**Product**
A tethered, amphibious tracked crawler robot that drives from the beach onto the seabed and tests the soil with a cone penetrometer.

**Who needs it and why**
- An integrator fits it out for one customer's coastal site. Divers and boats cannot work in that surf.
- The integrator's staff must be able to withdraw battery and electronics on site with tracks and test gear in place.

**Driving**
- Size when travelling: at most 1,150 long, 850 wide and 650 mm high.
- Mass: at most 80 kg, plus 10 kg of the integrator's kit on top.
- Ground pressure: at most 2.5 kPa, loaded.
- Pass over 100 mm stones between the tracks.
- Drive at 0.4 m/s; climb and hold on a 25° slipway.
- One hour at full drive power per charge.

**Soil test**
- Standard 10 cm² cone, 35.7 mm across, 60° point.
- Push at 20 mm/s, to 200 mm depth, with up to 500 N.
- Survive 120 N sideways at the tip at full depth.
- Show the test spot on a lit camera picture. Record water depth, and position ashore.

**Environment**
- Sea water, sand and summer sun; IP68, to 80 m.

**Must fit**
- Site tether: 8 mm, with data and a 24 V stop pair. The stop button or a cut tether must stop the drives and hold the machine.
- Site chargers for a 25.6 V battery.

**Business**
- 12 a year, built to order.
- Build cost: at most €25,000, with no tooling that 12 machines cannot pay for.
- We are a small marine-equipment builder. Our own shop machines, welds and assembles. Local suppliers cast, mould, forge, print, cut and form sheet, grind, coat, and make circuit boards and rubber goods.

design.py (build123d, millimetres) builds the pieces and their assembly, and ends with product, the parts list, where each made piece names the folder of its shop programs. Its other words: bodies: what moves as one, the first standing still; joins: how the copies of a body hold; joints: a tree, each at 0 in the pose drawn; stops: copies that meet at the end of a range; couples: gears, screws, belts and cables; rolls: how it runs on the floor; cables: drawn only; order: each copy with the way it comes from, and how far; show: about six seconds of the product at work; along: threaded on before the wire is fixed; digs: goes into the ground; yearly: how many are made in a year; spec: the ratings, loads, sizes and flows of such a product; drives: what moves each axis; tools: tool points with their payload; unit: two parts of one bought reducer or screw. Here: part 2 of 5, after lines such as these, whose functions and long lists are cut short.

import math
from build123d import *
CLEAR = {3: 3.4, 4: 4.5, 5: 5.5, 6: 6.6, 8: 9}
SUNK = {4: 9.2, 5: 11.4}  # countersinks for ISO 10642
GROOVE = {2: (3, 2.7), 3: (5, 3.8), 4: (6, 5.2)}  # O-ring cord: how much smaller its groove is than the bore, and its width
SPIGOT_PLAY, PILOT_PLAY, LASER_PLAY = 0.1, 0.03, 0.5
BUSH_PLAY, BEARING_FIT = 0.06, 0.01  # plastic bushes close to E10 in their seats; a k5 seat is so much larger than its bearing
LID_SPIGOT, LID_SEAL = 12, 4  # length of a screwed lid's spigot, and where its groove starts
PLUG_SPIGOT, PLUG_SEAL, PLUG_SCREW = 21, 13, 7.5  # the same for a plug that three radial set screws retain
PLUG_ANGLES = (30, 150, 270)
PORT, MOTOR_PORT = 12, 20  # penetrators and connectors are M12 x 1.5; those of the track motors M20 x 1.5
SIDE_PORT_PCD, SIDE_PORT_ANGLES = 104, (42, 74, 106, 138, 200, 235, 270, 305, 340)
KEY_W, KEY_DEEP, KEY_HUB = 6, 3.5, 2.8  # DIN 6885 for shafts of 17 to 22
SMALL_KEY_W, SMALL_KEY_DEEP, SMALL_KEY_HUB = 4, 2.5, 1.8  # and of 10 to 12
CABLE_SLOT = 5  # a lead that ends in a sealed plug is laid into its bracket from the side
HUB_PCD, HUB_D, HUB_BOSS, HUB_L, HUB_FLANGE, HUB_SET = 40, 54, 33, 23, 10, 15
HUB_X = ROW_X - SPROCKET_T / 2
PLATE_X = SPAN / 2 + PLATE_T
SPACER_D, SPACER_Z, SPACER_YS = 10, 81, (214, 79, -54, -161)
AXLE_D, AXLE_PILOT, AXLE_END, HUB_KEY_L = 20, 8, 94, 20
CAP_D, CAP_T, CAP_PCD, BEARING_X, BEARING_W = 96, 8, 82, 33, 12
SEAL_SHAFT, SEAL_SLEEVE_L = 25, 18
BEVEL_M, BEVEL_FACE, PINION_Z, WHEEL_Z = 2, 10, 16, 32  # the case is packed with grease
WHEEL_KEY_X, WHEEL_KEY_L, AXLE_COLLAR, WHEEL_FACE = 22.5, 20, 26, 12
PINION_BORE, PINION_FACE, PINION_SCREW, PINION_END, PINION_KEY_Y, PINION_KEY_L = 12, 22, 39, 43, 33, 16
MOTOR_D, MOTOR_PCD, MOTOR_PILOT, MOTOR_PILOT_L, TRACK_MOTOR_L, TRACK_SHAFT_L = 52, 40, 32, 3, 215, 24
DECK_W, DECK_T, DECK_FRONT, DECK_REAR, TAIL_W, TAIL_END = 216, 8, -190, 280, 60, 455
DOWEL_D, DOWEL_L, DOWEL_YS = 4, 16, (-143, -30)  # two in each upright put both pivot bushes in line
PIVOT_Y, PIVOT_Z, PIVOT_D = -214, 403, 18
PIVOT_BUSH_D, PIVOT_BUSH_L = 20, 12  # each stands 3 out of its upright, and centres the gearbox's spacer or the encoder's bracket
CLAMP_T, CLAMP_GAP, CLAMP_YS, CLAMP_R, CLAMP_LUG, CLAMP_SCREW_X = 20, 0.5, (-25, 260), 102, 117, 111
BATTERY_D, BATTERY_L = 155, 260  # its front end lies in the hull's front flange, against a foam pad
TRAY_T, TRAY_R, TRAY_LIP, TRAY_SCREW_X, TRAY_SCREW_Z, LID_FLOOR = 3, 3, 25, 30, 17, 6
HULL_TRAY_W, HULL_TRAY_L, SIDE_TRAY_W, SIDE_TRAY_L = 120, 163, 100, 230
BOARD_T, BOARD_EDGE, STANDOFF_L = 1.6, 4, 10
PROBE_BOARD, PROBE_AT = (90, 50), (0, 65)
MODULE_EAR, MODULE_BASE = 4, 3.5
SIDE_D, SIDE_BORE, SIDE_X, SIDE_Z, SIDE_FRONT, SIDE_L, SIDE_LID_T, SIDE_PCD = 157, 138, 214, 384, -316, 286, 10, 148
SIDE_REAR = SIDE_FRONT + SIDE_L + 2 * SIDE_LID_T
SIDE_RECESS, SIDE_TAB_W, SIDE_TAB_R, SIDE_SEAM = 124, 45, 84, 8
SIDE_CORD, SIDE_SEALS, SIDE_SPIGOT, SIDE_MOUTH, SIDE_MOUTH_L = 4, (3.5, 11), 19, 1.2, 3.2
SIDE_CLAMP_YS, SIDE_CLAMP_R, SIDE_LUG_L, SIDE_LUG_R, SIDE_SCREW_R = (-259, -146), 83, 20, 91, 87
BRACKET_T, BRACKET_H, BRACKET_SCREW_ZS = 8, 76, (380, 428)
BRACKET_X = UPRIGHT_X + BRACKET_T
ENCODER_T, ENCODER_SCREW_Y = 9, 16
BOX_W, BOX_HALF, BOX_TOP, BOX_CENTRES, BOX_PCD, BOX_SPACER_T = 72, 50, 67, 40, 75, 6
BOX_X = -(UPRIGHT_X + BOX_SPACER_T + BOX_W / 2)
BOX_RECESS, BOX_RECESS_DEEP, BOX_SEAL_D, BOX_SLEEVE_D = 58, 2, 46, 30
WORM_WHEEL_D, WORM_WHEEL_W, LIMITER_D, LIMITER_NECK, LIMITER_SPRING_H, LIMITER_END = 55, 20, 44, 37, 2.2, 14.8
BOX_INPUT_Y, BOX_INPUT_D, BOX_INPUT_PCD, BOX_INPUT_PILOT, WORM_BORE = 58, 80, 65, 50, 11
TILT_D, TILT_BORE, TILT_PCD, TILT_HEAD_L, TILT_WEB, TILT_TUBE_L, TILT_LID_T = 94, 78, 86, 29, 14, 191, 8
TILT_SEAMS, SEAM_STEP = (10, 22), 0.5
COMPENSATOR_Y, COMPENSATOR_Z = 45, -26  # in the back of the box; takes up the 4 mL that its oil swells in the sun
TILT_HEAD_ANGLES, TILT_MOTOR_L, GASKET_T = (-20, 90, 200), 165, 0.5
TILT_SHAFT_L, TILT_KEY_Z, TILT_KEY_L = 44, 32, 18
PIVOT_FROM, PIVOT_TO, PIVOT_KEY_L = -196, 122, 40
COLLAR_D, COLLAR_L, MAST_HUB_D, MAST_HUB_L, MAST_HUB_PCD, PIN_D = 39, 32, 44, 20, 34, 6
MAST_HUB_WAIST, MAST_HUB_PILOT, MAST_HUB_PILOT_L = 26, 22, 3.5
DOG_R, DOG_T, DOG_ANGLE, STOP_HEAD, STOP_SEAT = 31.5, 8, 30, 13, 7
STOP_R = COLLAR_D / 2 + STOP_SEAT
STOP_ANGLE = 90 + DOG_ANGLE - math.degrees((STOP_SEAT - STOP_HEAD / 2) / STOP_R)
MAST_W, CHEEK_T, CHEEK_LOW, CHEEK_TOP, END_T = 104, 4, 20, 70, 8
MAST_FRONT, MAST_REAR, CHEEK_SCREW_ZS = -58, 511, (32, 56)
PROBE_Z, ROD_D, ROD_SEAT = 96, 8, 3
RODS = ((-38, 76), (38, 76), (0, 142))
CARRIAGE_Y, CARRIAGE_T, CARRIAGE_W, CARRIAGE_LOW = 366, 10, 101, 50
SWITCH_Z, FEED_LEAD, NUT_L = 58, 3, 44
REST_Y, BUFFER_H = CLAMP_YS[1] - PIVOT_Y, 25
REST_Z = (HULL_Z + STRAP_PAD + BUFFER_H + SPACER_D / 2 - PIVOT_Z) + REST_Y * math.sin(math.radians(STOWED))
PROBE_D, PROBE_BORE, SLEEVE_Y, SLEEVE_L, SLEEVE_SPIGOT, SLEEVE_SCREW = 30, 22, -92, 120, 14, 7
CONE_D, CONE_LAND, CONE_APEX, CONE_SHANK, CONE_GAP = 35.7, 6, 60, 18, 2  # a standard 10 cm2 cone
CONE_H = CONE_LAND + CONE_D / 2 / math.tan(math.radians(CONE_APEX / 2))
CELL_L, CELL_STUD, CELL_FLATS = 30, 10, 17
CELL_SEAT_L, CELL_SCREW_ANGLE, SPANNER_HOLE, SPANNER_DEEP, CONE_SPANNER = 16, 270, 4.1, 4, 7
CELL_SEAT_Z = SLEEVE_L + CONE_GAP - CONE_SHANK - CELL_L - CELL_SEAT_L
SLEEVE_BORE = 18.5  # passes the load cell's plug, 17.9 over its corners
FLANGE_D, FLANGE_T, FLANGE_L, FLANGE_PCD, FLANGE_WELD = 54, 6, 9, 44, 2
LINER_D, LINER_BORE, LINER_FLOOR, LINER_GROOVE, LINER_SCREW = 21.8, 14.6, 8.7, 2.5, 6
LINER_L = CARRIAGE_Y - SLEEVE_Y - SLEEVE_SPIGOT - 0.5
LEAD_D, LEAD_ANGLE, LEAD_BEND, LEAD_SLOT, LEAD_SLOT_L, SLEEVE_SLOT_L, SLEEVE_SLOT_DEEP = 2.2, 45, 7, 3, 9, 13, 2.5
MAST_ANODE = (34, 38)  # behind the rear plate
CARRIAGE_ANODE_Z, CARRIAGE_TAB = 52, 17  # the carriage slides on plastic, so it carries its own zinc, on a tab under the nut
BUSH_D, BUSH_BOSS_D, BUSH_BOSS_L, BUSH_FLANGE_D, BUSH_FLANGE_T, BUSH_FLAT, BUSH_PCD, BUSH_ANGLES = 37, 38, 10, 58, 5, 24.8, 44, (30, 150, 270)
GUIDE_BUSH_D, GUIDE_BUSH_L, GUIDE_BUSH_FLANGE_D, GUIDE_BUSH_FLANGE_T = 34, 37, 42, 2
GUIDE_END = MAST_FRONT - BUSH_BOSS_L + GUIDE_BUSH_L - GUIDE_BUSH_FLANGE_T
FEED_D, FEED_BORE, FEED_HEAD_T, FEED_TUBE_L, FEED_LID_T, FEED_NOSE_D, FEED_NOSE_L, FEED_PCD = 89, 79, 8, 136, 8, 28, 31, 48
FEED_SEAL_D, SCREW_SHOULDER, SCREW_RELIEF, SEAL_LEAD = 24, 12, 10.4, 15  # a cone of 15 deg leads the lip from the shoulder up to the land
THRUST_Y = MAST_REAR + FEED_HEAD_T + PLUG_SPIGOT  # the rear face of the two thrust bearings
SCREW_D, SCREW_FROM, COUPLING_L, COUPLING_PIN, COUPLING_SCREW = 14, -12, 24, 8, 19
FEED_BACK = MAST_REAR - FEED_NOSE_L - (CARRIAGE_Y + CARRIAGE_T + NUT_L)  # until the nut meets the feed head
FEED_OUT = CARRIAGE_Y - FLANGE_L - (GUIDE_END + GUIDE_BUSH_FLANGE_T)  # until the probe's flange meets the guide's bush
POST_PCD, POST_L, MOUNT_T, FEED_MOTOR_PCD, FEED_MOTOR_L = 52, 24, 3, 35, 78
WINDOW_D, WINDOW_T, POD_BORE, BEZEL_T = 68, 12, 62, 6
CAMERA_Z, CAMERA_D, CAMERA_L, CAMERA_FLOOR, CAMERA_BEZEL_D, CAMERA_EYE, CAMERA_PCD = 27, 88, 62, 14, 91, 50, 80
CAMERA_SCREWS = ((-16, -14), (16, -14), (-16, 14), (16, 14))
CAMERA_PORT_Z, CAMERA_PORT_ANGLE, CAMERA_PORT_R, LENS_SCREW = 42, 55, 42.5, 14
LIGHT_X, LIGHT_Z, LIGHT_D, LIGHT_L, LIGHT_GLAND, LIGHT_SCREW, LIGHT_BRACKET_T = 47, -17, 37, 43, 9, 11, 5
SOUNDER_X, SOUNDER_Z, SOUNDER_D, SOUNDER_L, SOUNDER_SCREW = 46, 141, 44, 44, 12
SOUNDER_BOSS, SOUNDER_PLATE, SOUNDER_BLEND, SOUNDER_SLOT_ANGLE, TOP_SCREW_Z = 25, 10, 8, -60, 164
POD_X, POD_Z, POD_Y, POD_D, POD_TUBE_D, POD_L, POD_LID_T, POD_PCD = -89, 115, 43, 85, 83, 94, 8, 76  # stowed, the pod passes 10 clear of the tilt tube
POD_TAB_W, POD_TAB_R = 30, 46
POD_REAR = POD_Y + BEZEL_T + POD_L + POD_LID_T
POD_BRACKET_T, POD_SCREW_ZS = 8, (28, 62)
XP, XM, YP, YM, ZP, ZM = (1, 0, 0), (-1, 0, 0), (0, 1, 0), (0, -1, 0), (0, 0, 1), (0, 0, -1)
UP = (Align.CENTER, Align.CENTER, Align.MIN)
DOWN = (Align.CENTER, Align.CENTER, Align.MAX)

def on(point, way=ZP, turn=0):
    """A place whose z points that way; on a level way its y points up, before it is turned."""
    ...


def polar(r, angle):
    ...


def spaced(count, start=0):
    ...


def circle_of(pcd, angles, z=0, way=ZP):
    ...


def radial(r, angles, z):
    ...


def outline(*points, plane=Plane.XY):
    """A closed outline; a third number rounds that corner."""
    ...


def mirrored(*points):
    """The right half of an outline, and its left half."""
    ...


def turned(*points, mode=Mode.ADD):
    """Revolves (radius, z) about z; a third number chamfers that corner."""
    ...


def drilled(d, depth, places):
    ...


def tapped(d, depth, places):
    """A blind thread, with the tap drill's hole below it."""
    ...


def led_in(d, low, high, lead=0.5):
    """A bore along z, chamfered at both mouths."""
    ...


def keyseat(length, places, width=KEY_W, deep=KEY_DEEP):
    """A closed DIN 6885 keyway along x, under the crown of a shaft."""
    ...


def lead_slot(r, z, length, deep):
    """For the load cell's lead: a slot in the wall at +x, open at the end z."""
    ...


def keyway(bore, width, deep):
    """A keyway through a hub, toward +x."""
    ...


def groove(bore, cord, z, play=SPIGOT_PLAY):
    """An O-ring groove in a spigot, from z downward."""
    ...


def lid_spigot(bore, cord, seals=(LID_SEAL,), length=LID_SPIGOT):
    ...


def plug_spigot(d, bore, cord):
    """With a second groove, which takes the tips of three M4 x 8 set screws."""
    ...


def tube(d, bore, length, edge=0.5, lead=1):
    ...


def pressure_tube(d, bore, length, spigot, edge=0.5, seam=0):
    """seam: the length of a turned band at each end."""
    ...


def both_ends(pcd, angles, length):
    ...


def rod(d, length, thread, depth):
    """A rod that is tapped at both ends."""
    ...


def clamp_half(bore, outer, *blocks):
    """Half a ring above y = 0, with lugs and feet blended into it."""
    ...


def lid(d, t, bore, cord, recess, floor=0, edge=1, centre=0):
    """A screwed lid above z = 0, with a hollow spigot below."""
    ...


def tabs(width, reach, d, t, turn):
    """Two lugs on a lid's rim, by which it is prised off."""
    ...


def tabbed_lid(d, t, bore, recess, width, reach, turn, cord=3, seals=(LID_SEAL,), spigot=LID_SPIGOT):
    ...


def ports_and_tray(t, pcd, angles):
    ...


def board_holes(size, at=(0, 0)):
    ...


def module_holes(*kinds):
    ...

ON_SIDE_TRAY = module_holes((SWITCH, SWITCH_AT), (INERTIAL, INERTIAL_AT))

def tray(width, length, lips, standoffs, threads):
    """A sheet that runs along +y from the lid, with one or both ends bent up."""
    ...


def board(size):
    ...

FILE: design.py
# ---------------------------------------------------------------- Side housing
def make_housing_bracket():
    """Drawn in y and z of the robot."""
    front, rear, low, top = SIDE_CLAMP_YS[0] - 13, SIDE_CLAMP_YS[1] + 13, PIVOT_Z - BRACKET_H / 2, PIVOT_Z + BRACKET_H / 2
    with BuildPart() as part:
        extrude(outline((front, low, 4), (rear, low, 4), (rear, top, 4), (front, top, 4)), BRACKET_T)
        pivot = Pos(PIVOT_Y, PIVOT_Z)
        drilled(PIVOT_BUSH_D, BRACKET_T, [pivot * on((0, 0, BRACKET_T))])
        drilled(6, BRACKET_T, [pivot * p for p in circle_of(BOX_PCD, spaced(4, 45), BRACKET_T)])
        drilled(CLEAR[8], BRACKET_T, [pivot * p for p in circle_of(2 * STOP_R, [STOP_ANGLE], BRACKET_T)])
        drilled(3, BRACKET_T, [pivot * p for p in circle_of(2 * ENCODER_SCREW_Y, spaced(2), BRACKET_T)])
        with Locations(*[on((y, z, 0), ZM) for y in SIDE_CLAMP_YS for z in BRACKET_SCREW_ZS]):
            CounterSinkHole(CLEAR[5] / 2, SUNK[5] / 2, BRACKET_T, 90)
    return part.part


SIDE_LUGS = mirrored((SIDE_LUG_R, 0), (SIDE_LUG_R, SIDE_LUG_L, 1))


def make_housing_saddle():
    """Its x is up and its y points to the bracket."""
    foot, low, top = SIDE_X - BRACKET_X, PIVOT_Z - BRACKET_H / 2 - SIDE_Z, PIVOT_Z + BRACKET_H / 2 - SIDE_Z
    with BuildPart() as part:
        extrude(clamp_half(SIDE_D, SIDE_CLAMP_R, SIDE_LUGS, [(low, 0), (top, 0), (top, foot, 1), (low, foot, 1)]), CLAMP_T)
        tapped(4, 11, [on((x, CLAMP_GAP, CLAMP_T / 2), YM) for x in (-SIDE_SCREW_R, SIDE_SCREW_R)])
        tapped(5, 7.4, [on((z - SIDE_Z, foot, CLAMP_T / 2), YP) for z in BRACKET_SCREW_ZS])
    return part.part


def make_housing_strap():
    with BuildPart() as part:
        extrude(clamp_half(SIDE_D, SIDE_CLAMP_R, SIDE_LUGS), CLAMP_T)
        drilled(CLEAR[4], SIDE_LUG_L, [on((x, SIDE_LUG_L, CLAMP_T / 2), YP) for x in (-SIDE_SCREW_R, SIDE_SCREW_R)])
    return part.part


def make_housing_tube():
    """z runs forward from the rear lid. An O-ring in a groove under each clamp keeps its grip when depth and cold shrink the tube"""
    with BuildPart() as part:
        pressure_tube(SIDE_D, SIDE_BORE, SIDE_L, SIDE_SPIGOT, seam=SIDE_SEAM)
        for y in SIDE_CLAMP_YS:
            turned(*groove(SIDE_D, SIDE_CORD, SIDE_REAR - SIDE_LID_T - y + GROOVE[SIDE_CORD][1] / 2, play=0), mode=Mode.SUBTRACT)
        tapped(3, 11, both_ends(SIDE_PCD, spaced(6), SIDE_L))
    return part.part


def make_housing_front_lid():
    with BuildPart() as part:
        tabbed_lid(SIDE_D, SIDE_LID_T, SIDE_BORE, SIDE_RECESS, SIDE_TAB_W, SIDE_TAB_R, 90, SIDE_CORD, SIDE_SEALS, SIDE_SPIGOT)
        drilled(CLEAR[3], SIDE_LID_T, circle_of(SIDE_PCD, spaced(6), SIDE_LID_T))
    return part.part


def make_housing_rear_lid():
    with BuildPart() as part:
        tabbed_lid(SIDE_D, SIDE_LID_T, SIDE_BORE, SIDE_RECESS, SIDE_TAB_W, SIDE_TAB_R, 90, SIDE_CORD, SIDE_SEALS, SIDE_SPIGOT)
        drilled(CLEAR[3], SIDE_LID_T, circle_of(SIDE_PCD, spaced(6), SIDE_LID_T))
        ports_and_tray(SIDE_LID_T, SIDE_PORT_PCD, SIDE_PORT_ANGLES)
    return part.part


def make_housing_tray():
    return tray(SIDE_TRAY_W, SIDE_TRAY_L, 1, board_holes(PROBE_BOARD, PROBE_AT), ON_SIDE_TRAY)


def make_probe_board():
    return board(PROBE_BOARD)


# ---------------------------------------------------------------- Tilt drive
def make_gearbox_spacer():
    """Its bore takes the end of the pivot bush, and its spigot, below z = 0, pilots in the gearbox's output flange."""
    pilot, inner, end = (BOX_RECESS - PILOT_PLAY) / 2, BOX_SEAL_D / 2, 0.2 - BOX_RECESS_DEEP
    with BuildPart() as part:
        with BuildSketch():
            RectangleRounded(70, 70, 8)
        extrude(amount=BOX_SPACER_T)
        turned((inner, 0), (pilot, 0), (pilot, end, 0.4), (inner, end, 0.4))
        led_in(PIVOT_BUSH_D, 0, BOX_SPACER_T)
        drilled(CLEAR[8], BOX_SPACER_T - end, circle_of(2 * STOP_R, [STOP_ANGLE], BOX_SPACER_T))
        drilled(CLEAR[6], BOX_SPACER_T, circle_of(BOX_PCD, spaced(4, 45), BOX_SPACER_T))
    return part.part


PIVOT_KEY = on((PIVOT_D / 2, 0, BOX_X), XP, 90)
PIN_X = (MAST_W - MAST_HUB_L) / 2
COLLAR_X = DECK_W / 2 - 1.3  # 0.3 off the bush's flange


def make_pivot_shaft():
    """Of 316 bar that is cold-drawn to a yield of 500 MPa."""
    r = (PIVOT_D - 0.04) / 2
    with BuildPart() as part:
        turned((0, PIVOT_FROM), (r, PIVOT_FROM, 1), (r, PIVOT_TO, 1), (0, PIVOT_TO))
        keyseat(PIVOT_KEY_L, [PIVOT_KEY])
        drilled(PIN_D, PIVOT_D, radial(PIVOT_D / 2, [0], -PIN_X) + radial(PIVOT_D / 2, [0], PIN_X))
        drilled(PIN_D, PIVOT_D, [p for s in (-1, 1) for p in radial(PIVOT_D / 2, [90], s * (COLLAR_X - COLLAR_L / 2))])
        drilled(6.1, 3, [on((0, 0, PIVOT_TO))])  # for the encoder's magnet
    return part.part


def make_pivot_collar():
    """Pinned to the shaft; its dog points to +x, with a round seat in each flank."""
    r = COLLAR_D / 2
    tip = DOG_ANGLE - math.degrees(math.acos((STOP_R**2 + DOG_R**2 - STOP_SEAT**2) / (2 * STOP_R * DOG_R)))
    with BuildPart() as part:
        with BuildSketch():
            with BuildLine():
                ThreePointArc(polar(r, DOG_ANGLE), (-r, 0), polar(r, -DOG_ANGLE))
                RadiusArc(polar(r, -DOG_ANGLE), polar(DOG_R, -tip), STOP_SEAT)
                ThreePointArc(polar(DOG_R, -tip), (DOG_R, 0), polar(DOG_R, tip))
                RadiusArc(polar(DOG_R, tip), polar(r, DOG_ANGLE), STOP_SEAT)
            make_face()
        extrude(amount=DOG_T)
        turned((0, DOG_T), (r, DOG_T), (r, COLLAR_L, 1), (0, COLLAR_L))
        led_in(PIVOT_D, 0, COLLAR_L)
        drilled(PIN_D, COLLAR_D, radial(r, [90], COLLAR_L / 2))
    return part.part


def make_mast_hub():
    """A spool from cheek to cheek, with one reamed bore for the shaft and a pilot in each cheek."""
    r, pilot, face = MAST_HUB_D / 2, (MAST_HUB_PILOT - PILOT_PLAY) / 2, MAST_W / 2
    inner, end = face - MAST_HUB_L, face + MAST_HUB_PILOT_L
    half = lambda s: [(PIVOT_D / 2, s * end, 0.5), (pilot, s * end, 0.4), (pilot, s * face), (r, s * face, 1), (r, s * inner), (MAST_HUB_WAIST / 2, s * inner)]
    with BuildPart() as part:
        turned(*half(-1), *half(1)[::-1])
        tapped(4, 9.5, circle_of(MAST_HUB_PCD, spaced(4, 45), face) + circle_of(MAST_HUB_PCD, spaced(4, 45), -face, ZM))
        drilled(PIN_D, MAST_HUB_D, radial(r, [0], -PIN_X) + radial(r, [0], PIN_X))
    return part.part


def make_tilt_head():
    """Pilots in the gearbox's input flange; seats an 11 x 22 x 7 lip seal and the gearmotor."""
    face, seat, pilot = TILT_HEAD_L, TILT_HEAD_L - TILT_WEB, (BOX_INPUT_PILOT - SPIGOT_PLAY) / 2
    seams = [(TILT_D / 2 - (k + step) * SEAM_STEP, z - (1 - step) * SEAM_STEP) for k, z in enumerate(TILT_SEAMS) for step in (0, 1)][::-1]  # bevelled steps
    with BuildPart() as part:
        turned((11, face + 2, 0.5), (pilot, face + 2, 0.5), (pilot, face), (seams[0][0], face, 0.3), *seams, (TILT_D / 2, 0, 0.8), *lid_spigot(TILT_BORE, 2), (MOTOR_D / 2 + 1, -LID_SPIGOT, 0.5), (MOTOR_D / 2 + 1, seat), (MOTOR_PILOT / 2, seat, 0.5), (MOTOR_PILOT / 2, seat + 4), (8, seat + 4), (8, face - 5.5), (11, face - 5.5))
        drilled(CLEAR[5], TILT_WEB + 2, circle_of(MOTOR_PCD, spaced(4), face + 2))
        drilled(CLEAR[5], face + LID_SPIGOT, circle_of(BOX_INPUT_PCD, spaced(4, 45), face))
        drilled(CLEAR[3], face, circle_of(TILT_PCD, TILT_HEAD_ANGLES, face))
    return part.part


def make_tilt_tube():
    with BuildPart() as part:
        pressure_tube(TILT_D, TILT_BORE, TILT_TUBE_L, LID_SPIGOT, 0.8)
        tapped(3, 9, circle_of(TILT_PCD, TILT_HEAD_ANGLES, 0, ZM) + circle_of(TILT_PCD, spaced(6), TILT_TUBE_L))
    return part.part


def make_tilt_lid():
    with BuildPart() as part:
        lid(TILT_D, TILT_LID_T, TILT_BORE, 2, 64, 2, centre=PORT)
        drilled(CLEAR[3], TILT_LID_T, circle_of(TILT_PCD, spaced(6), TILT_LID_T))
    return part.part


# ---------------------------------------------------------------- Mast and probe
END_YS = (MAST_FRONT + END_T / 2, MAST_REAR - END_T / 2)
SWITCH_YS = (CARRIAGE_Y + CARRIAGE_T / 2 - FEED_OUT, CARRIAGE_Y + CARRIAGE_T / 2 + FEED_BACK)
POD_SCREWS = [(POD_REAR + POD_BRACKET_T / 2, z) for z in POD_SCREW_ZS]


def cheek(left):
    """Drawn in y and z of the mast."""
    front, rear = MAST_FRONT - 2, MAST_REAR + 2
    taken = SWITCH_YS if left else [POD_SCREWS[0][0]]
    with BuildPart() as part:
        with BuildSketch():
            add(outline((front, CHEEK_TOP, 2), (front, CHEEK_LOW, 2), (-45, CHEEK_LOW, 3), (-28, -26, 8), (32, -26, 12), (75, CHEEK_LOW, 20), (rear, CHEEK_LOW, 2), (rear, CHEEK_TOP, 2)))
            for y in range(0, 460, 24):  # chevrons
                if all(abs(y - other) > 17 for other in taken):
                    with Locations(Pos(y, 57) * Rot(0, 0, -45), Pos(y, 36) * Rot(0, 0, 45)):
                        SlotOverall(20, 4.5, mode=Mode.SUBTRACT)
        extrude(amount=CHEEK_T)
        at = lambda points: [on((y, z, CHEEK_T)) for y, z in points]
        drilled(MAST_HUB_PILOT, CHEEK_T, at([(0, 0)]))
        drilled(CLEAR[4], CHEEK_T, circle_of(MAST_HUB_PCD, spaced(4, 45), CHEEK_T) + at((y, z) for y in END_YS for z in CHEEK_SCREW_ZS))
        drilled(CLEAR[5], CHEEK_T, at([(REST_Y, REST_Z)]))
        if left:
            drilled(8, CHEEK_T, at((y, SWITCH_Z) for y in SWITCH_YS))
        else:
            with Locations(*at(POD_SCREWS)):  # sunk, so that the carriage passes
                CounterSinkHole(CLEAR[4] / 2, SUNK[4] / 2, CHEEK_T, 90)
    return part.part


def make_right_cheek():
    return cheek(left=False)


def make_left_cheek():
    return cheek(left=True)


def end_plate(corners):
    """Drawn in x and z of the mast; the rods' seats are in its face at z = 0."""
    extrude(outline(*mirrored(*corners)), END_T)
    drilled(CLEAR[4], END_T, [on((x, z, END_T)) for x, z in RODS])
    drilled(ROD_D, ROD_SEAT, [on((x, z, 0), ZM) for x, z in RODS])
    tapped(4, 9.5, [on((s * MAST_W / 2, z, END_T / 2), (s, 0, 0)) for s in (-1, 1) for z in CHEEK_SCREW_ZS])


def make_front_plate():
    probe = Pos(0, PROBE_Z)
    with BuildPart() as part:
        end_plate([(25, 4, 5), (25, CHEEK_LOW, 4), (MAST_W / 2, CHEEK_LOW), (MAST_W / 2, 80, 15), (0, 194, 13)])
        drilled(BUSH_D + 0.3, END_T, [probe * on((0, 0, END_T))])
        drilled(3, END_T, [probe * p for p in circle_of(BUSH_PCD, BUSH_ANGLES, END_T)])
        drilled(4, END_T, [on((0, TOP_SCREW_Z, END_T))])
        drilled(CLEAR[4], END_T, [on((x, CAMERA_Z + z, END_T)) for x, z in CAMERA_SCREWS])
    return part.part


def make_rear_plate():
    probe = Pos(0, PROBE_Z)
    with BuildPart() as part:
        end_plate([(MAST_W / 2, CHEEK_LOW), (MAST_W / 2, 80, 15), (0, 184, 18)])
        drilled(FEED_NOSE_D + 0.3, END_T, [probe * on((0, 0, END_T))])
        drilled(CLEAR[5], END_T, [probe * p for p in circle_of(FEED_PCD, spaced(4, 45), END_T)])
        drilled(36, END_T, [on((0, 46, END_T))])
        drilled(5, END_T, [on((-MAST_ANODE[0], MAST_ANODE[1], END_T))])
        with Locations(*[(x, z, END_T) for x, z in RODS]):  # sunk under the feed head
            CounterSinkHole(CLEAR[4] / 2, SUNK[4] / 2, END_T, 90)
    return part.part


def make_guide_rod():
    return rod(ROD_D - 0.1, MAST_REAR - MAST_FRONT - 2 * (END_T - ROD_SEAT), 4, 12.5)


def make_mast_rest():
    return rod(SPACER_D, MAST_W, 5, 13.5)


def make_carriage():
    probe = Pos(0, PROBE_Z)
    with BuildPart() as part:
        tab = (CARRIAGE_TAB, CARRIAGE_ANODE_Z - CARRIAGE_TAB, 10), (CARRIAGE_TAB, CARRIAGE_LOW, 3)
        extrude(outline(*mirrored(*tab, (CARRIAGE_W / 2, CARRIAGE_LOW, 2), (CARRIAGE_W / 2, 80, 12), (0, 184, 18))), CARRIAGE_T)
        drilled(10, CARRIAGE_T, [on((x, z, CARRIAGE_T)) for x, z in RODS])
        drilled(PROBE_BORE, CARRIAGE_T, [probe * on((0, 0, CARRIAGE_T))])
        drilled(CLEAR[4], CARRIAGE_T, [probe * p for p in circle_of(FLANGE_PCD, spaced(4), CARRIAGE_T)])
        drilled(5, CARRIAGE_T, [on((0, CARRIAGE_ANODE_Z, CARRIAGE_T))])
    return part.part


PROBE_SCREW_ZS = [CARRIAGE_Y - SLEEVE_Y - back for back in (SLEEVE_SCREW, SLEEVE_SPIGOT + LINER_SCREW)]


def make_probe_tube():
    length = CARRIAGE_Y - SLEEVE_Y
    with BuildPart() as part:
        tube(PROBE_D, PROBE_BORE, length, 0.3, 0.5)
        drilled(4, 6, [p for z in PROBE_SCREW_ZS for p in radial(PROBE_D / 2, [180 - LEAD_ANGLE], z)])
        lead_slot(PROBE_D / 2, 0, LEAD_SLOT_L, 5)
    return part.part

def make_probe_liner():
    with BuildPart() as part:
        Cylinder(LINER_D / 2, LINER_L, align=DOWN)
        Hole(LINER_BORE / 2)
        with Locations((LINER_FLOOR, 0, 0)):
            Box(5, LINER_GROOVE, LINER_L, align=(Align.MIN, Align.CENTER, Align.MAX), mode=Mode.SUBTRACT)
        drilled(4.1, 5, radial(LINER_D / 2, [180 - LEAD_ANGLE], -LINER_SCREW))
    return part.part


def make_probe_flange():
    bore = PROBE_D / 2 + 0.05
    with BuildPart() as part:
        turned((bore, 0, FLANGE_WELD), (FLANGE_D / 2, 0, 0.5), (FLANGE_D / 2, FLANGE_T, 0.5), (18, FLANGE_T), (18, FLANGE_L, 0.5), (bore, FLANGE_L, 0.3))
        drilled(CLEAR[4], FLANGE_T, circle_of(FLANGE_PCD, spaced(4, -LEAD_ANGLE), FLANGE_T))
        Box(FLANGE_D, LEAD_SLOT, LEAD_SLOT, align=(Align.MIN, Align.CENTER, Align.MIN), mode=Mode.SUBTRACT)  # the lead leaves between flange and carriage
    return part.part


def make_probe_sleeve():
    """The load cell's seat bears on the shoulder inside; the slack of its lead lies in the bore behind."""
    r, bore = (PROBE_BORE - SPIGOT_PLAY) / 2, SLEEVE_BORE / 2
    with BuildPart() as part:
        turned((bore, -SLEEVE_SPIGOT, 0.4), (r, -SLEEVE_SPIGOT, 0.4), (r, 0), (PROBE_D / 2, 0, 0.3), (PROBE_D / 2, SLEEVE_L, 0.3), (PROBE_BORE / 2, SLEEVE_L, 1), (PROBE_BORE / 2, CELL_SEAT_Z), (bore, CELL_SEAT_Z))
        drilled(4.1, 6, radial(r, [180 - LEAD_ANGLE], -SLEEVE_SCREW))
        drilled(4, 6, radial(PROBE_D / 2, [CELL_SCREW_ANGLE], CELL_SEAT_Z + CELL_SEAT_L / 2))
        drilled(3, 2, radial(PROBE_D / 2, [180 - LEAD_ANGLE], SLEEVE_L - 6))  # for a hook spanner
        lead_slot(r, -SLEEVE_SPIGOT, SLEEVE_SLOT_L, SLEEVE_SLOT_DEEP)
    return part.part


def make_cell_seat():
    """Slotted, so that it slips over the load cell's lead. Its two holes take a pin spanner, and then one of them the set screw."""
    r = (PROBE_BORE - SPIGOT_PLAY) / 2
    with BuildPart() as part:
        turned((4, 0), (r, 0, 0.4), (r, CELL_SEAT_L, 0.4), (4, CELL_SEAT_L))
        drilled(SPANNER_HOLE, SPANNER_DEEP, radial(r, spaced(2, CELL_SCREW_ANGLE), CELL_SEAT_L / 2))
        Box(PROBE_BORE, LEAD_SLOT, CELL_SEAT_L, align=(Align.MIN, Align.CENTER, Align.MIN), mode=Mode.SUBTRACT)
    return part.part


def make_cone():
    r, tip = (PROBE_BORE - SPIGOT_PLAY) / 2, 0.3
    with BuildPart() as part:
        end = CONE_H - tip / math.tan(math.radians(CONE_APEX / 2))
        turned((0, end), (tip, end), (CONE_D / 2, CONE_LAND), (CONE_D / 2, 0, 0.5), (r, 0), *groove(PROBE_BORE, 2, -12), (r, -CONE_SHANK, 0.8), (0, -CONE_SHANK))
        tapped(8, CELL_STUD + 2, [on((0, 0, -CONE_SHANK), ZM)])
        drilled(SPANNER_HOLE, SPANNER_DEEP, radial(r, spaced(2), -CONE_SPANNER))
    return part.part


def make_probe_guide():
    """A flat clears the camera. Its screws are tightened with the probe run out, which centres it."""
    r, boss, bore, rear = (BUSH_D - 0.2) / 2, BUSH_BOSS_D / 2, GUIDE_BUSH_D / 2, MAST_FRONT - GUIDE_END
    with BuildPart() as part:
        turned((bore, rear, 0.5), (r, rear, 0.3), (r, 0), (BUSH_FLANGE_D / 2, 0), (BUSH_FLANGE_D / 2, BUSH_FLANGE_T, 0.5), (boss, BUSH_FLANGE_T), (boss, BUSH_BOSS_L, 0.5), (bore, BUSH_BOSS_L, 0.3))
        with Locations((0, -BUSH_FLAT, 0)):
            Box(BUSH_FLANGE_D, 10, BUSH_FLANGE_T, align=(Align.CENTER, Align.MAX, Align.MIN), mode=Mode.SUBTRACT)
        drilled(CLEAR[3], BUSH_FLANGE_T, circle_of(BUSH_PCD, BUSH_ANGLES, BUSH_FLANGE_T))
    return part.part


def make_feed_head():
    """Seats a 14 x 24 x 7 lip seal in its nose and two 6000 bearings in its spigot."""
    r, nose, seat = (FEED_NOSE_D - 0.2) / 2, FEED_HEAD_T + FEED_NOSE_L, 16 - PLUG_SPIGOT
    with BuildPart() as part:
        turned((FEED_SEAL_D / 2, nose, 0.5), (r, nose, 0.5), (r, FEED_HEAD_T), (FEED_D / 2, FEED_HEAD_T, 1), (FEED_D / 2, 0, 0.5), *plug_spigot(FEED_D, FEED_BORE, 2), (13, -PLUG_SPIGOT, 0.5), (13, seat), (9, seat), (9, nose - 7.5), (FEED_SEAL_D / 2, nose - 7.5))
        tapped(5, 9.5, circle_of(FEED_PCD, spaced(4, 45), FEED_HEAD_T))
        tapped(4, 11.5, circle_of(POST_PCD, spaced(4), -PLUG_SPIGOT, ZM))
    return part.part


def make_feed_tube():
    with BuildPart() as part:
        pressure_tube(FEED_D, FEED_BORE, FEED_TUBE_L, PLUG_SPIGOT)
        drilled(4, 7, radial(FEED_D / 2, PLUG_ANGLES, PLUG_SCREW) + radial(FEED_D / 2, PLUG_ANGLES, FEED_TUBE_L - PLUG_SCREW))
    return part.part


def make_feed_lid():
    with BuildPart() as part:
        turned((PORT / 2, FEED_LID_T), (FEED_D / 2, FEED_LID_T, 4), (FEED_D / 2, 0, 0.5), *plug_spigot(FEED_D, FEED_BORE, 2), (32, -PLUG_SPIGOT, 0.5), (32, -1), (PORT / 2, -1))
    return part.part


def mount_disc(bore):
    Cylinder(POST_PCD / 2 + 7, MOUNT_T, align=UP)
    drilled(bore, MOUNT_T, [on((0, 0, MOUNT_T))])
    drilled(CLEAR[4], MOUNT_T, circle_of(POST_PCD, spaced(4), MOUNT_T))


def make_bearing_retainer():
    with BuildPart() as part:
        mount_disc(21)
    return part.part


def make_feed_motor_plate():
    with BuildPart() as part:
        mount_disc(25.2)
        drilled(CLEAR[4], MOUNT_T, circle_of(FEED_MOTOR_PCD, spaced(4, 45), MOUNT_T))
    return part.part


def make_coupling():
    """Pinned to the screw, whose pull it carries to the bearings; a set screw bears on the motor's flat."""
    with BuildPart() as part:
        turned((5, 0, 0.3), (7.3, 0, 0.3), (7.3, 3.5), (10, 3.5, 0.5), (10, COUPLING_L, 0.5), (4, COUPLING_L, 0.3), (4, 13), (5, 13))
        drilled(3, 20, radial(10, [45], COUPLING_PIN))
        drilled(4, 7, radial(10, [45], COUPLING_SCREW))
    return part.part


# ---------------------------------------------------------------- Camera, antenna pod and brackets
def make_window():
    r = (WINDOW_D - SPIGOT_PLAY) / 2
    with BuildPart() as part:
        turned((0, 0), (r, 0, 0.5), *groove(WINDOW_D, 2, -3), (r, -WINDOW_T, 0.8), (29, -WINDOW_T), (29, -7), (0, -7))
    return part.part


def make_camera_body():
    with BuildPart() as part:
        turned((0, 0), (CAMERA_D / 2, 0, 2), (CAMERA_D / 2, CAMERA_L, 0.5), (WINDOW_D / 2, CAMERA_L, 0.8), (WINDOW_D / 2, CAMERA_L - WINDOW_T), (POD_BORE / 2, CAMERA_L - WINDOW_T), (POD_BORE / 2, CAMERA_FLOOR), (0, CAMERA_FLOOR))
        tapped(3, 7.5, circle_of(CAMERA_PCD, spaced(4, -CAMERA_PORT_ANGLE), CAMERA_L))
        tapped(4, 8.5, [Rot(0, 0, -CAMERA_PORT_ANGLE) * on((x, z, 0), ZM) for x, z in CAMERA_SCREWS])
        tapped(3, 7, circle_of(2 * LENS_SCREW, spaced(2, 90 - CAMERA_PORT_ANGLE), CAMERA_FLOOR))
        drilled(20, CAMERA_D / 2 - CAMERA_PORT_R, radial(CAMERA_D / 2, [0], CAMERA_PORT_Z))
        drilled(PORT, 14, radial(CAMERA_PORT_R, [0], CAMERA_PORT_Z))
    return part.part


def bezel(d, eye, pcd, count):
    with BuildPart() as part:
        turned((eye / 2, 0), (d / 2, 0, 0.5), (d / 2, BEZEL_T, 0.8), (eye / 2, BEZEL_T, 1))
        drilled(CLEAR[3], BEZEL_T, circle_of(pcd, spaced(count), BEZEL_T))
    return part.part


def make_camera_bezel():
    return bezel(CAMERA_BEZEL_D, CAMERA_EYE, CAMERA_PCD, 4)


def make_pod_bezel():
    return bezel(POD_D, POD_BORE, POD_PCD, 6)


def make_pod_tube():
    seat = POD_L - WINDOW_T - BOARD_T
    with BuildPart() as part:
        turned((POD_BORE / 2, 0, 1), (POD_TUBE_D / 2, 0, 0.5), (POD_TUBE_D / 2, POD_L, 0.5), (WINDOW_D / 2, POD_L, 0.5), (WINDOW_D / 2, seat), (POD_BORE / 2, seat))
        tapped(3, 10, both_ends(POD_PCD, spaced(6), POD_L))
    return part.part


def make_pod_lid():
    with BuildPart() as part:
        tabs(POD_TAB_W, POD_TAB_R, POD_D, POD_LID_T, 90)
        turned((0, 0), *lid_spigot(POD_BORE, 2), (24, -LID_SPIGOT, 0.5), (24, -2), (0, -2))
        Hole(PORT / 2)
        drilled(CLEAR[3], POD_LID_T, circle_of(POD_PCD, spaced(6), POD_LID_T))
    return part.part


def make_pod_bracket():
    """Drawn in x and z of the mast; two of the lid's screws hold the pod to it."""
    edge = -MAST_W / 2 - CHEEK_T
    with BuildPart() as part:
        extrude(outline((edge, 22), (edge, 98, 8), (-44, 110, 4), (-44, 122, 4), (-58, 122, 4), (-79, 83, 8), (-73, 22, 3)), POD_BRACKET_T)
        drilled(CLEAR[3], POD_BRACKET_T, [Pos(POD_X, POD_Z) * p for p in circle_of(POD_PCD, (0, -60), POD_BRACKET_T)])
        tapped(4, 9.5, [on((edge, z, POD_BRACKET_T / 2), XP) for z in POD_SCREW_ZS])
    return part.part


def make_light_bracket():
    """Drawn in x and z of the mast."""
    with BuildPart() as part:
        with BuildSketch():
            with Locations((0, LIGHT_Z)):
                SlotCenterToCenter(2 * LIGHT_X, 44)
            with Locations((0, 22)):
                RectangleRounded(52, 56, 6)
            with Locations((-LIGHT_X, LIGHT_Z), (LIGHT_X, LIGHT_Z)):
                Rectangle(CABLE_SLOT, LIGHT_D, align=(Align.CENTER, Align.MAX), mode=Mode.SUBTRACT)
        extrude(amount=LIGHT_BRACKET_T)
        at = lambda points: [on((x, z, LIGHT_BRACKET_T)) for x, z in points]
        drilled(CLEAR[4], LIGHT_BRACKET_T, at((x, CAMERA_Z + z) for x, z in CAMERA_SCREWS))
        drilled(7, LIGHT_BRACKET_T, at((x, LIGHT_Z) for x in (-LIGHT_X, LIGHT_X)))
        drilled(CLEAR[3], LIGHT_BRACKET_T, at((x + dx, LIGHT_Z) for x in (-LIGHT_X, LIGHT_X) for dx in (-LIGHT_SCREW, LIGHT_SCREW)))
    return part.part


def make_sounder_bracket():
    """Drawn in x and z of the mast; the plate sweeps up into the boss."""
    r = SOUNDER_D / 2 + 1
    with BuildPart() as part:
        extrude(outline((-24, 139, 9), (15, 126, 15), (SOUNDER_X, 128), (SOUNDER_X, 160), (24, 164, 20), (-7, 181, 8)), SOUNDER_BOSS)
        above = outline((r, SOUNDER_BOSS), (r, SOUNDER_PLATE, SOUNDER_BLEND), (4 * r, SOUNDER_PLATE), (4 * r, SOUNDER_BOSS), plane=Plane((SOUNDER_X, SOUNDER_Z, 0), XP, YM))
        revolve(above, Axis((SOUNDER_X, SOUNDER_Z, 0), ZP), mode=Mode.SUBTRACT)
        with Locations((SOUNDER_X, SOUNDER_Z)):
            Cylinder(r, SOUNDER_BOSS, align=UP)
        with Locations(Pos(SOUNDER_X, SOUNDER_Z) * Rot(0, 0, SOUNDER_SLOT_ANGLE)):
            Box(SOUNDER_D, CABLE_SLOT, SOUNDER_BOSS, align=(Align.MIN, Align.CENTER, Align.MIN), mode=Mode.SUBTRACT)
        drilled(8, SOUNDER_BOSS, [on((SOUNDER_X, SOUNDER_Z, SOUNDER_BOSS))])
        drilled(CLEAR[3], SOUNDER_BOSS, [on((SOUNDER_X + dx, SOUNDER_Z, SOUNDER_BOSS)) for dx in (-SOUNDER_SCREW, SOUNDER_SCREW)])
        drilled(CLEAR[4], SOUNDER_PLATE, [on((0, z, SOUNDER_PLATE)) for z in (RODS[2][1], TOP_SCREW_Z)])
    return part.part


# ---------------------------------------------------------------- Bought parts
def hexagon(flats, z0, z1, mode=Mode.ADD):
    with BuildSketch(Plane.XY.offset(z0)) as sketch:
        RegularPolygon(flats / 2, 6, major_radius=False)
    extrude(sketch.sketch, z1 - z0, mode=mode)


def make_screw(standard, d, length):
    """ISO 4762 cap, ISO 7380 button, ISO 10642 countersunk, ISO 4017 hexagon or ISO 4026 set screw."""
    r, key = d / 2, {3: 2.5, 4: 3, 5: 4, 6: 5, 8: 6}[d]
    shank = [(0, -length), (r, -length, min(0.12 * d, 0.6))]
    with BuildPart() as part:
        if standard == 4762:
            head = {3: 5.5, 4: 7, 5: 8.5, 6: 10, 8: STOP_HEAD}[d] / 2
            turned(*shank, (r, 0), (head, 0), (head, d, 0.09 * d), (0, d))
            hexagon(key, 0.45 * d, d, Mode.SUBTRACT)
        elif standard == 7380:
            head, high = {3: 5.7, 4: 7.6, 5: 9.5, 6: 10.5}[d] / 2, 0.55 * d
            turned(*shank, (r, 0), (head, 0), (head, 0.15 * high), (0.9 * head, 0.4 * high), (0.45 * head, high), (0, high))
            hexagon(0.55 * d, 0.3 * high, high, Mode.SUBTRACT)
        elif standard == 10642:
            turned(*shank, (r, -0.62 * d), (1.12 * d, 0), (0, 0))
            hexagon(0.6 * d, -0.4 * d, 0, Mode.SUBTRACT)
        elif standard == 4017:
            turned(*shank, (r, 0), (0, 0))
            hexagon(13, 0, 5.3)
        else:
            turned(*shank, (r, 0), (0, 0))
            hexagon(r, -0.45 * d, 0, Mode.SUBTRACT)
    return part.part


def make_ring(d, bore, length):
    """A bearing's ring, a spacer, a standoff or, with no bore, a pin or magnet."""
    with BuildPart() as part:
        Cylinder(d / 2, length, align=UP)
        if bore:
            Hole(bore / 2)
    return part.part


def make_lock_nut():
    with BuildPart() as part:
        hexagon(13, 0, 6.8)
        Hole(4)
    return part.part


def make_o_ring(bore, cord):
    """The ring for a housing of that bore."""
    with BuildPart() as part:
        Torus((bore - GROOVE[cord][0] + cord) / 2, cord / 2)
    return part.part


def make_lip_seal(shaft, d):
    """7 wide; its back lies on z = 0."""
    r, out = shaft / 2, d / 2
    with BuildPart() as part:
        turned((r + 1.5, 0), (out, 0, 0.5), (out, 7, 0.5), (out - 2, 7), (out - 2, 2), (r + 2.1, 2), (r + 2.3, 6.6), (r + 1.6, 6.6), (r, 5), (r + 1.4, 2))
    return part.part


def make_seal_sleeve():
    """Tapered at its outer end, over which the lips come."""
    r, bore = SEAL_SHAFT / 2, (AXLE_D + 0.02) / 2
    with BuildPart() as part:
        turned((bore, 0), (r, 0), (r, SEAL_SLEEVE_L - 2), (r - 0.8, SEAL_SLEEVE_L), (bore, SEAL_SLEEVE_L))
    return part.part


def make_v_ring():
    """Stretched over the hub's boss; its lip, below z = 0, bears on the bearing cap and throws the sand off."""
    r, lip = HUB_BOSS / 2 - 0.4, PLATE_X + CAP_T - (HUB_X - HUB_L) - 0.2
    with BuildPart() as part:
        turned((r, 0), (r + 5, lip), (r + 5.5, lip + 0.6), (r + 1.8, 0.5), (r + 4, 0.5), (r + 4, 4.5, 1.5), (r, 4.5))
    return part.part


def make_flanged_bush(shaft, d, length, flange, t):
    bore = shaft + BUSH_PLAY
    with BuildPart() as part:
        turned((bore / 2, t, 0.3), (flange / 2, t), (flange / 2, 0), (d / 2, 0), (d / 2, t - length, 0.4), (bore / 2, t - length))
    return part.part


def make_clip_bush():
    """Slit, so that its barb closes to pass the carriage."""
    with BuildPart() as part:
        grip = -CARRIAGE_T - 0.2
        turned((ROD_D / 2, 1, 0.3), (12.5, 1), (12.5, 0), (5, 0), (5, grip), (5.4, grip), (4.7, grip - 1.6), (ROD_D / 2, grip - 1.6))
        Box(2.6, 15, 30, align=(Align.CENTER, Align.MIN, Align.CENTER), mode=Mode.SUBTRACT)
    return part.part


def make_spring_pin(d, length):
    """ISO 8752, as it sits in its drilled hole."""
    with BuildPart() as part:
        turned((0.3 * d, -length / 2), (d / 2, -length / 2, 0.1 * d), (d / 2, length / 2, 0.1 * d), (0.3 * d, length / 2))
        Box(0.12 * d, d, length, align=(Align.CENTER, Align.MIN, Align.CENTER), mode=Mode.SUBTRACT)
    return part.part


def make_dowel():
    """ISO 2338 m6."""
    with BuildPart() as part:
        turned((0, 0), (DOWEL_D / 2, 0, 0.4), (DOWEL_D / 2, DOWEL_L, 0.4), (0, DOWEL_L))
    return part.part


def make_key(length, width=KEY_W, deep=KEY_DEEP):
    with BuildPart() as part:
        with BuildSketch(Plane.XY.offset(-deep)):
            SlotOverall(length, width)
        extrude(amount=width)
    return part.part


def make_penetrator(bore=8.2):
    """With no bore, a vent plug, a switch, the depth sensor or the capped charge socket."""
    with BuildPart() as part:
        turned((0, -8), (PORT / 2, -8, 0.8), (PORT / 2, 0), (7.4, 0), (7.4, 18, 2), (0, 18))
        hexagon(17, 0, 5)
        hexagon(15.5, 8, 14)
        if bore:
            Hole(bore / 2)
    return part.part


def make_motor_penetrator():
    """The same in M20, for the track motors' 12 cable"""
    with BuildPart() as part:
        turned((0, -10), (MOTOR_PORT / 2, -10, 0.8), (MOTOR_PORT / 2, 0), (11.5, 0), (11.5, 26, 2.5), (0, 26))
        hexagon(26, 0, 6)
        hexagon(24, 11, 21)
        Hole(6.1)
    return part.part


def make_compensator():
    with BuildPart() as part:
        turned((0, -8), (PORT / 2, -8, 0.8), (PORT / 2, 0), (8, 0), (8, 5), (15, 5, 1), (15, 28, 2), (0, 28))
        hexagon(17, 0, 5)
        drilled(3, 3, circle_of(14, spaced(4), 28))  # the sea reaches the diaphragm
    return part.part


def make_gearmotor(d, length, gearhead, pilot, shaft, pcd, thread):
    """The case, below z = 0: planetary head, motor and encoder or brake."""
    r, step = d / 2, length - 14
    with BuildPart() as part:
        turned((shaft / 2 + 0.05, MOTOR_PILOT_L), (pilot / 2 - 0.02, MOTOR_PILOT_L, 0.3), (pilot / 2 - 0.02, 0), (r, 0, 0.5), (r, -gearhead), (r - 1, -gearhead), (r - 1, -gearhead - 3), (r, -gearhead - 3), (r, -step, 1), (r - 4, -step), (r - 4, -length, 1), (0, -length), (0, -15.1), (shaft / 2 + 0.05, -15.1))
        drilled(thread, 12, circle_of(pcd, spaced(4, 45)))
    return part.part


def make_motor_shaft(d, length, key=None):
    """The output, with the 4 x 4 key that it comes with, or a flat."""
    with BuildPart() as part:
        turned((0, -15), (d / 2, -15), (d / 2, length, 0.5), (0, length))
        if key:
            with Locations((d / 2 - 0.5, 0, length - key / 2 - 1)):
                Box(4, 4, key)
        else:
            with Locations((d / 2, 0, length - 5)):
                Box(1, d, 10, mode=Mode.SUBTRACT)
    return part.part


TILT_KEY = on((WORM_BORE / 2, 0, TILT_KEY_Z), XP, 90)


def make_tilt_motor_shaft():
    """It goes through its seal without the key, in a fitting sleeve that covers the keyseat."""
    r = WORM_BORE / 2
    with BuildPart() as part:
        turned((0, -15), (r, -15), (r, TILT_SHAFT_L - 2), (r - 0.8, TILT_SHAFT_L), (0, TILT_SHAFT_L))
        keyseat(TILT_KEY_L, [TILT_KEY], SMALL_KEY_W, SMALL_KEY_DEEP)
    return part.part


def bevel_gear(teeth, mate, bore, hub, face, back, turn=0):
    """Straight teeth about z, with the apex of their cones at the origin."""
    r, h = BEVEL_M * teeth / 2, BEVEL_M * mate / 2
    cone = math.hypot(r, h)
    small, pitch, pressure = 1 - BEVEL_FACE / cone, r * cone / h, math.radians(20)
    at = lambda rise: (r + rise * h / cone, h - rise * r / cone)  # on the back cone
    involute = lambda a: math.tan(a) - a

    def flank(rise):
        radius = pitch + rise
        angle = (math.pi * BEVEL_M / 2 - 0.2) / (2 * pitch) + involute(pressure) - involute(math.acos(min(pitch * math.cos(pressure) / radius, 1)))
        x, z = at(radius * math.cos(angle) - pitch)
        return Vector(x, radius * math.sin(angle), z)

    side = [flank(BEVEL_M * f) for f in (-1.5, -0.5, 0, 0.5, 1)]
    large = side + [Vector(p.X, -p.Y, p.Z) for p in side[::-1]]
    tooth = Solid.make_loft([Wire.make_polygon([p * k for p in large]) for k in (small, 1)], ruled=True)
    root, heel = at(-1.25 * BEVEL_M), at(-2.2 * BEVEL_M)
    toe = [v * (small - 0.01) for v in root]
    turned((bore / 2, face), (toe[0] - 1, face), tuple(toe), (root[0] * 1.01, root[1] * 1.01), (heel[0], heel[1] + 0.8), (hub / 2, heel[1] + 0.8), (hub / 2, back), (bore / 2, back))
    with PolarLocations(0, teeth, turn):
        add(tooth)


def make_bevel_wheel():
    with BuildPart() as part:
        bevel_gear(WHEEL_Z, PINION_Z, AXLE_D, 34, WHEEL_FACE, BEARING_X - 1, 180 / WHEEL_Z)
        with Locations((0, 0, BEARING_X - 1)):
            Cylinder(AXLE_COLLAR / 2, 1, align=UP)
        Hole(AXLE_D / 2)
        keyway(AXLE_D, KEY_W, KEY_HUB)
    return part.part


def make_bevel_pinion():
    with BuildPart() as part:
        bevel_gear(PINION_Z, WHEEL_Z, PINION_BORE, 21, PINION_FACE, PINION_END)  # a tooth stands over the keyway
        keyway(PINION_BORE, SMALL_KEY_W, SMALL_KEY_HUB)
        drilled(4, 6, radial(10.5, [90], PINION_SCREW))
    return part.part


WORM = on((0, 0, BOX_CENTRES), YP)


def make_worm_housing():
    """The output runs along x; the worm lies above it, with its input flange toward +y."""
    w, front = BOX_W / 2, on((0, -BOX_HALF, BOX_CENTRES), YM)
    sides = [on((s * w, 0, 0), (s, 0, 0)) for s in (-1, 1)]
    with BuildPart() as part:
        Cylinder(43, 54, rotation=(0, 90, 0))
        with Locations((0, 0, 8)):
            Box(40, 2 * BOX_HALF - 10, 108)
        with Locations(WORM):
            Cylinder(23, 2 * BOX_HALF)
            with Locations((0, 0, BOX_INPUT_Y)):
                Cylinder(BOX_INPUT_D / 2, 8, align=DOWN)
        with Locations((0, 0, BOX_TOP - 3), (0, 0, 3 - BOX_HALF)):  # top and bottom faces
            Box(BOX_W - 2, 2 * BOX_HALF - 8, 5)
        for s in (-1, 1):
            with Locations(*[(s * (w - 7), y, z) for y in (4 - BOX_HALF, BOX_HALF - 4) for z in (BOX_TOP - 10, 10 - BOX_HALF)]):  # feet
                Box(14, 8, 20)
            with Locations(*[(s * (w - 7), y, z) for y in (12 - BOX_HALF, BOX_HALF - 12) for z in (BOX_TOP - 3.5, 3.5 - BOX_HALF)]):
                Box(14, 20, 7)
            with Locations((s * 10, 3 - BOX_HALF, -6), (s * 18, 3.5 - BOX_HALF, -6)):  # cooling ribs
                Box(2.5, 5, 54)
            with Locations(Pos(s * 14, 3.5 - BOX_HALF, -35) * Rot(0, -s * 50, 0)):  # which sweep out to the feet
                Box(2.5, 5, 13)
            with Locations((s * 20, 6 - BOX_HALF, -10)):
                Box(18, 8, 2.5)
            with Locations(*[(s * 24, y, BOX_TOP - 11) for y in (-24, -12, 0)]):  # webs under the top face
                Box(12, 2.5, 13)
        with Locations((0, 3.5 - BOX_HALF, -34), (0, 4 - BOX_HALF, 4)):
            Box(46, 4, 3)
        with Locations(on((0, 1 - BOX_HALF, -18), YM), *[on((s * 25, 4, BOX_CENTRES + 4), (s, 0, 0)) for s in (-1, 1)]):  # oil plugs
            Cylinder(6.5, 6, align=DOWN)
        with Locations(*[front * p for p in circle_of(52, spaced(3, 90))]):
            Cylinder(5, 16, align=DOWN)
        for side in sides:
            with Locations(side):
                Cylinder(35, 12, align=DOWN)
            with Locations(*[side * p for p in circle_of(BOX_PCD, spaced(4, 45))]):
                Cylinder(6.5, 16, align=DOWN)
            drilled(6, 13, [side * p for p in circle_of(BOX_PCD, spaced(4, 45))])
            drilled(BOX_RECESS, BOX_RECESS_DEEP, [side])
            drilled(BOX_SEAL_D, 4, [side])
        drilled(6.5, 8, [on((s * 30, -BOX_HALF, z), YM) for s in (-1, 1) for z in (55, -35)])
        with Locations(*[(s * w, y, -35) for s in (-1, 1) for y in (-BOX_HALF, BOX_HALF)]):  # the lower feet are slotted
            Box(12, 16, 6, mode=Mode.SUBTRACT)
        drilled(PORT, 10, [on((0, COMPENSATOR_Y, COMPENSATOR_Z), YP)])
        drilled(5, 28, [on((0, COMPENSATOR_Y, COMPENSATOR_Z), YP)])
        drilled(5, 8, [front * p for p in circle_of(52, spaced(3, 90))])
        drilled(8, 2, [on((0, 1 - BOX_HALF, -18), YM)] + [on((s * 25, 4, BOX_CENTRES + 4), (s, 0, 0)) for s in (-1, 1)])
        drilled(38, 4, [front])
        drilled(BOX_SLEEVE_D + 0.1, BOX_W, sides[:1])
        Cylinder(33, 30, rotation=(0, 90, 0), mode=Mode.SUBTRACT)
        mouth = WORM * Pos(0, 0, BOX_INPUT_Y)
        drilled(BOX_INPUT_PILOT, 7, [mouth])
        drilled(24.1, BOX_INPUT_Y + BOX_HALF - 6, [mouth])
        drilled(5, 8, [mouth * p for p in circle_of(BOX_INPUT_PCD, spaced(4, 45))])
    return part.part


def make_flange_gasket():
    with BuildPart() as part:
        Cylinder(BOX_INPUT_D / 2, GASKET_T, align=UP)
        Hole(BOX_INPUT_PILOT / 2)
        drilled(CLEAR[5], GASKET_T, circle_of(BOX_INPUT_PCD, spaced(4, 45), GASKET_T))
    return part.part


def make_worm():
    with BuildPart() as part:
        turned((0, -43), (12, -43), (12, -25), (9, -22), (9, -17), (12, -15), (12, 15), (9, 17), (9, 22), (12, 25), (12, 50), (WORM_BORE / 2, 50), (WORM_BORE / 2, 26), (0, 26))
        with Locations((WORM_BORE / 2 - 0.2, 0, 39)):
            Box(4, 4, 24, mode=Mode.SUBTRACT)
    return part.part


def limiter_cone(side):
    return [(LIMITER_NECK / 2, side * 0.5), (LIMITER_D / 2, side * WORM_WHEEL_W / 2)]


def make_worm_wheel():
    """A rim with no key: it drives the output sleeve only through the two cones."""
    with BuildPart() as part:
        half = lambda s: [*limiter_cone(s), (WORM_WHEEL_D / 2, s * WORM_WHEEL_W / 2, 2)]
        turned(*half(-1), *half(1)[::-1])
    return part.part


def make_output_sleeve():
    r, end = BOX_SLEEVE_D / 2, BOX_W / 2 - 0.5
    with BuildPart() as part:
        turned((PIVOT_D / 2, end, 0.5), (r, end, 0.5), (r, -0.5), *limiter_cone(-1), (LIMITER_D / 2, -LIMITER_END), (r, -LIMITER_END), (r, -end, 0.5), (PIVOT_D / 2, -end, 0.5))
        keyway(PIVOT_D, KEY_W, KEY_HUB)
    return part.part


def make_limiter_cone():
    """Splined to the output sleeve"""
    with BuildPart() as part:
        turned((BOX_SLEEVE_D / 2, 0.5), *limiter_cone(1), (BOX_SLEEVE_D / 2, WORM_WHEEL_W / 2))
    return part.part


def make_limiter_disc():
    """The disc spring, as the nut has squeezed it."""
    inner, outer, t = BOX_SLEEVE_D / 2 + 0.2, LIMITER_D / 2 - 0.5, 1.8
    with BuildPart() as part:
        turned((outer, 0), (outer, t), (inner + 1, LIMITER_SPRING_H), (inner, LIMITER_SPRING_H), (inner, LIMITER_SPRING_H - t), (outer - 1, 0))
    return part.part


def make_lead_screw():
    """Along the mast's y: cut thread, its relief, the polished seal land and its cone, bearing journal and a pin hole. Nothing sharp is as wide as the free lip."""
    r, relief, land, journal, end = SCREW_D / 2, SCREW_RELIEF / 2, MAST_REAR - FEED_NOSE_L - 1, THRUST_Y - 16, THRUST_Y + 12.5
    cone = (SCREW_D - SCREW_SHOULDER) / 2 / math.tan(math.radians(SEAL_LEAD))
    with BuildPart() as part:
        turned((0, SCREW_FROM), (r, SCREW_FROM, 1.5), (r, land - 5, 0.8), (relief, land - 5), (relief, land), (r, land, 0.5), (r, journal - cone), (SCREW_SHOULDER / 2, journal), (5, journal), (5, end, 0.5), (0, end))
        drilled(3, 10, radial(5, [0], THRUST_Y + COUPLING_PIN))
    return part.part


def make_lead_nut():
    bore = SCREW_D / 2 + 0.05
    with BuildPart() as part:
        turned((bore, -9), (PROBE_BORE / 2 - 0.1, -9, 0.5), (PROBE_BORE / 2 - 0.1, 0), (FLANGE_D / 2, 0), (FLANGE_D / 2, 9, 0.5), (14, 9), (14, NUT_L, 0.5), (bore, NUT_L))
        drilled(4, 9, circle_of(FLANGE_PCD, spaced(4), 9))
    return part.part


def make_load_cell():
    with BuildPart() as part:
        turned((1.6, -CELL_STUD), (4, -CELL_STUD, 0.6), (4, 0), (10, 0, 0.5), (10, 8), (7, 10), (7, CELL_L - 10), (10, CELL_L - 8), (10, CELL_L, 0.5), (4, CELL_L), (4, CELL_L + CELL_STUD, 0.6), (0, CELL_L + CELL_STUD), (0, 2), (1.6, 2))
        with Locations(*[(0, side * (CELL_FLATS / 2 + 2), 0) for side in (-1, 1)]):  # a spanner holds the end that is being tightened
            Box(20, 4, CELL_L, align=UP, mode=Mode.SUBTRACT)
    return part.part


def make_end_switch():
    """Threaded M8 x 1 and set by its lock nut; it senses the carriage's edge toward -z, across 1.2, some 5 before the stop."""
    with BuildPart() as part:
        turned((0, -CHEEK_T - 0.3), (4, -CHEEK_T - 0.3, 0.3), (4, 20), (3, 20), (3, 25), (0, 25))
        hexagon(13, 0, 4)
    return part.part


def make_encoder():
    with BuildPart() as part:
        with BuildSketch():
            SlotCenterToCenter(2 * ENCODER_SCREW_Y, 10)
        extrude(amount=4)
        Cylinder(12, ENCODER_T, align=UP)
        drilled(CLEAR[3], 4, circle_of(2 * ENCODER_SCREW_Y, spaced(2), 4))
    return part.part


def make_module(size, fins=0, sockets=2):
    """A cased module on a base with two ears, with a row of keyed sockets in its top."""
    length, width, high = size
    body = length - 4 * MODULE_EAR
    with BuildPart() as part:
        Box(length, width, MODULE_BASE, align=UP)
        Box(body, width, high, align=UP)
        drilled(CLEAR[3], MODULE_BASE, [on((x, 0, MODULE_BASE)) for x, _ in module_holes((size, [(0, 0)]))])
        with Locations(*[((k - (sockets - 1) / 2) * body / sockets, 7 - width / 2, high) for k in range(sockets)]):
            Box(body / sockets - 3, 9, 10, mode=Mode.SUBTRACT)
        for k in range(fins):
            with Locations(((k - (fins - 1) / 2) * body / (fins + 1), 8, high)):
                Box(2.5, width - 14, 8, mode=Mode.SUBTRACT)
    return part.part

def make_battery():
    with BuildPart() as part:
        turned((0, 0), (BATTERY_D / 2, 0, 3), (BATTERY_D / 2, BATTERY_L, 3), (0, BATTERY_L))
        drilled(4, 10, [on((x, TRAY_SCREW_Z, 0), ZM) for x in (-TRAY_SCREW_X, TRAY_SCREW_X)])
        with Locations((0, -45, 0)):  # keyed power socket
            Box(26, 12, 10, mode=Mode.SUBTRACT)
    return part.part


def make_camera():
    with BuildPart() as part:
        Box(36, 36, 4, align=UP)
        Box(36, 20, 14, align=UP)
        turned((0, 14), (8, 14), (8, 24), (11, 26), (11, 36, 0.5), (8, 36), (0, 34.5))
        drilled(CLEAR[3], 4, circle_of(2 * LENS_SCREW, spaced(2, 90), 4))
    return part.part
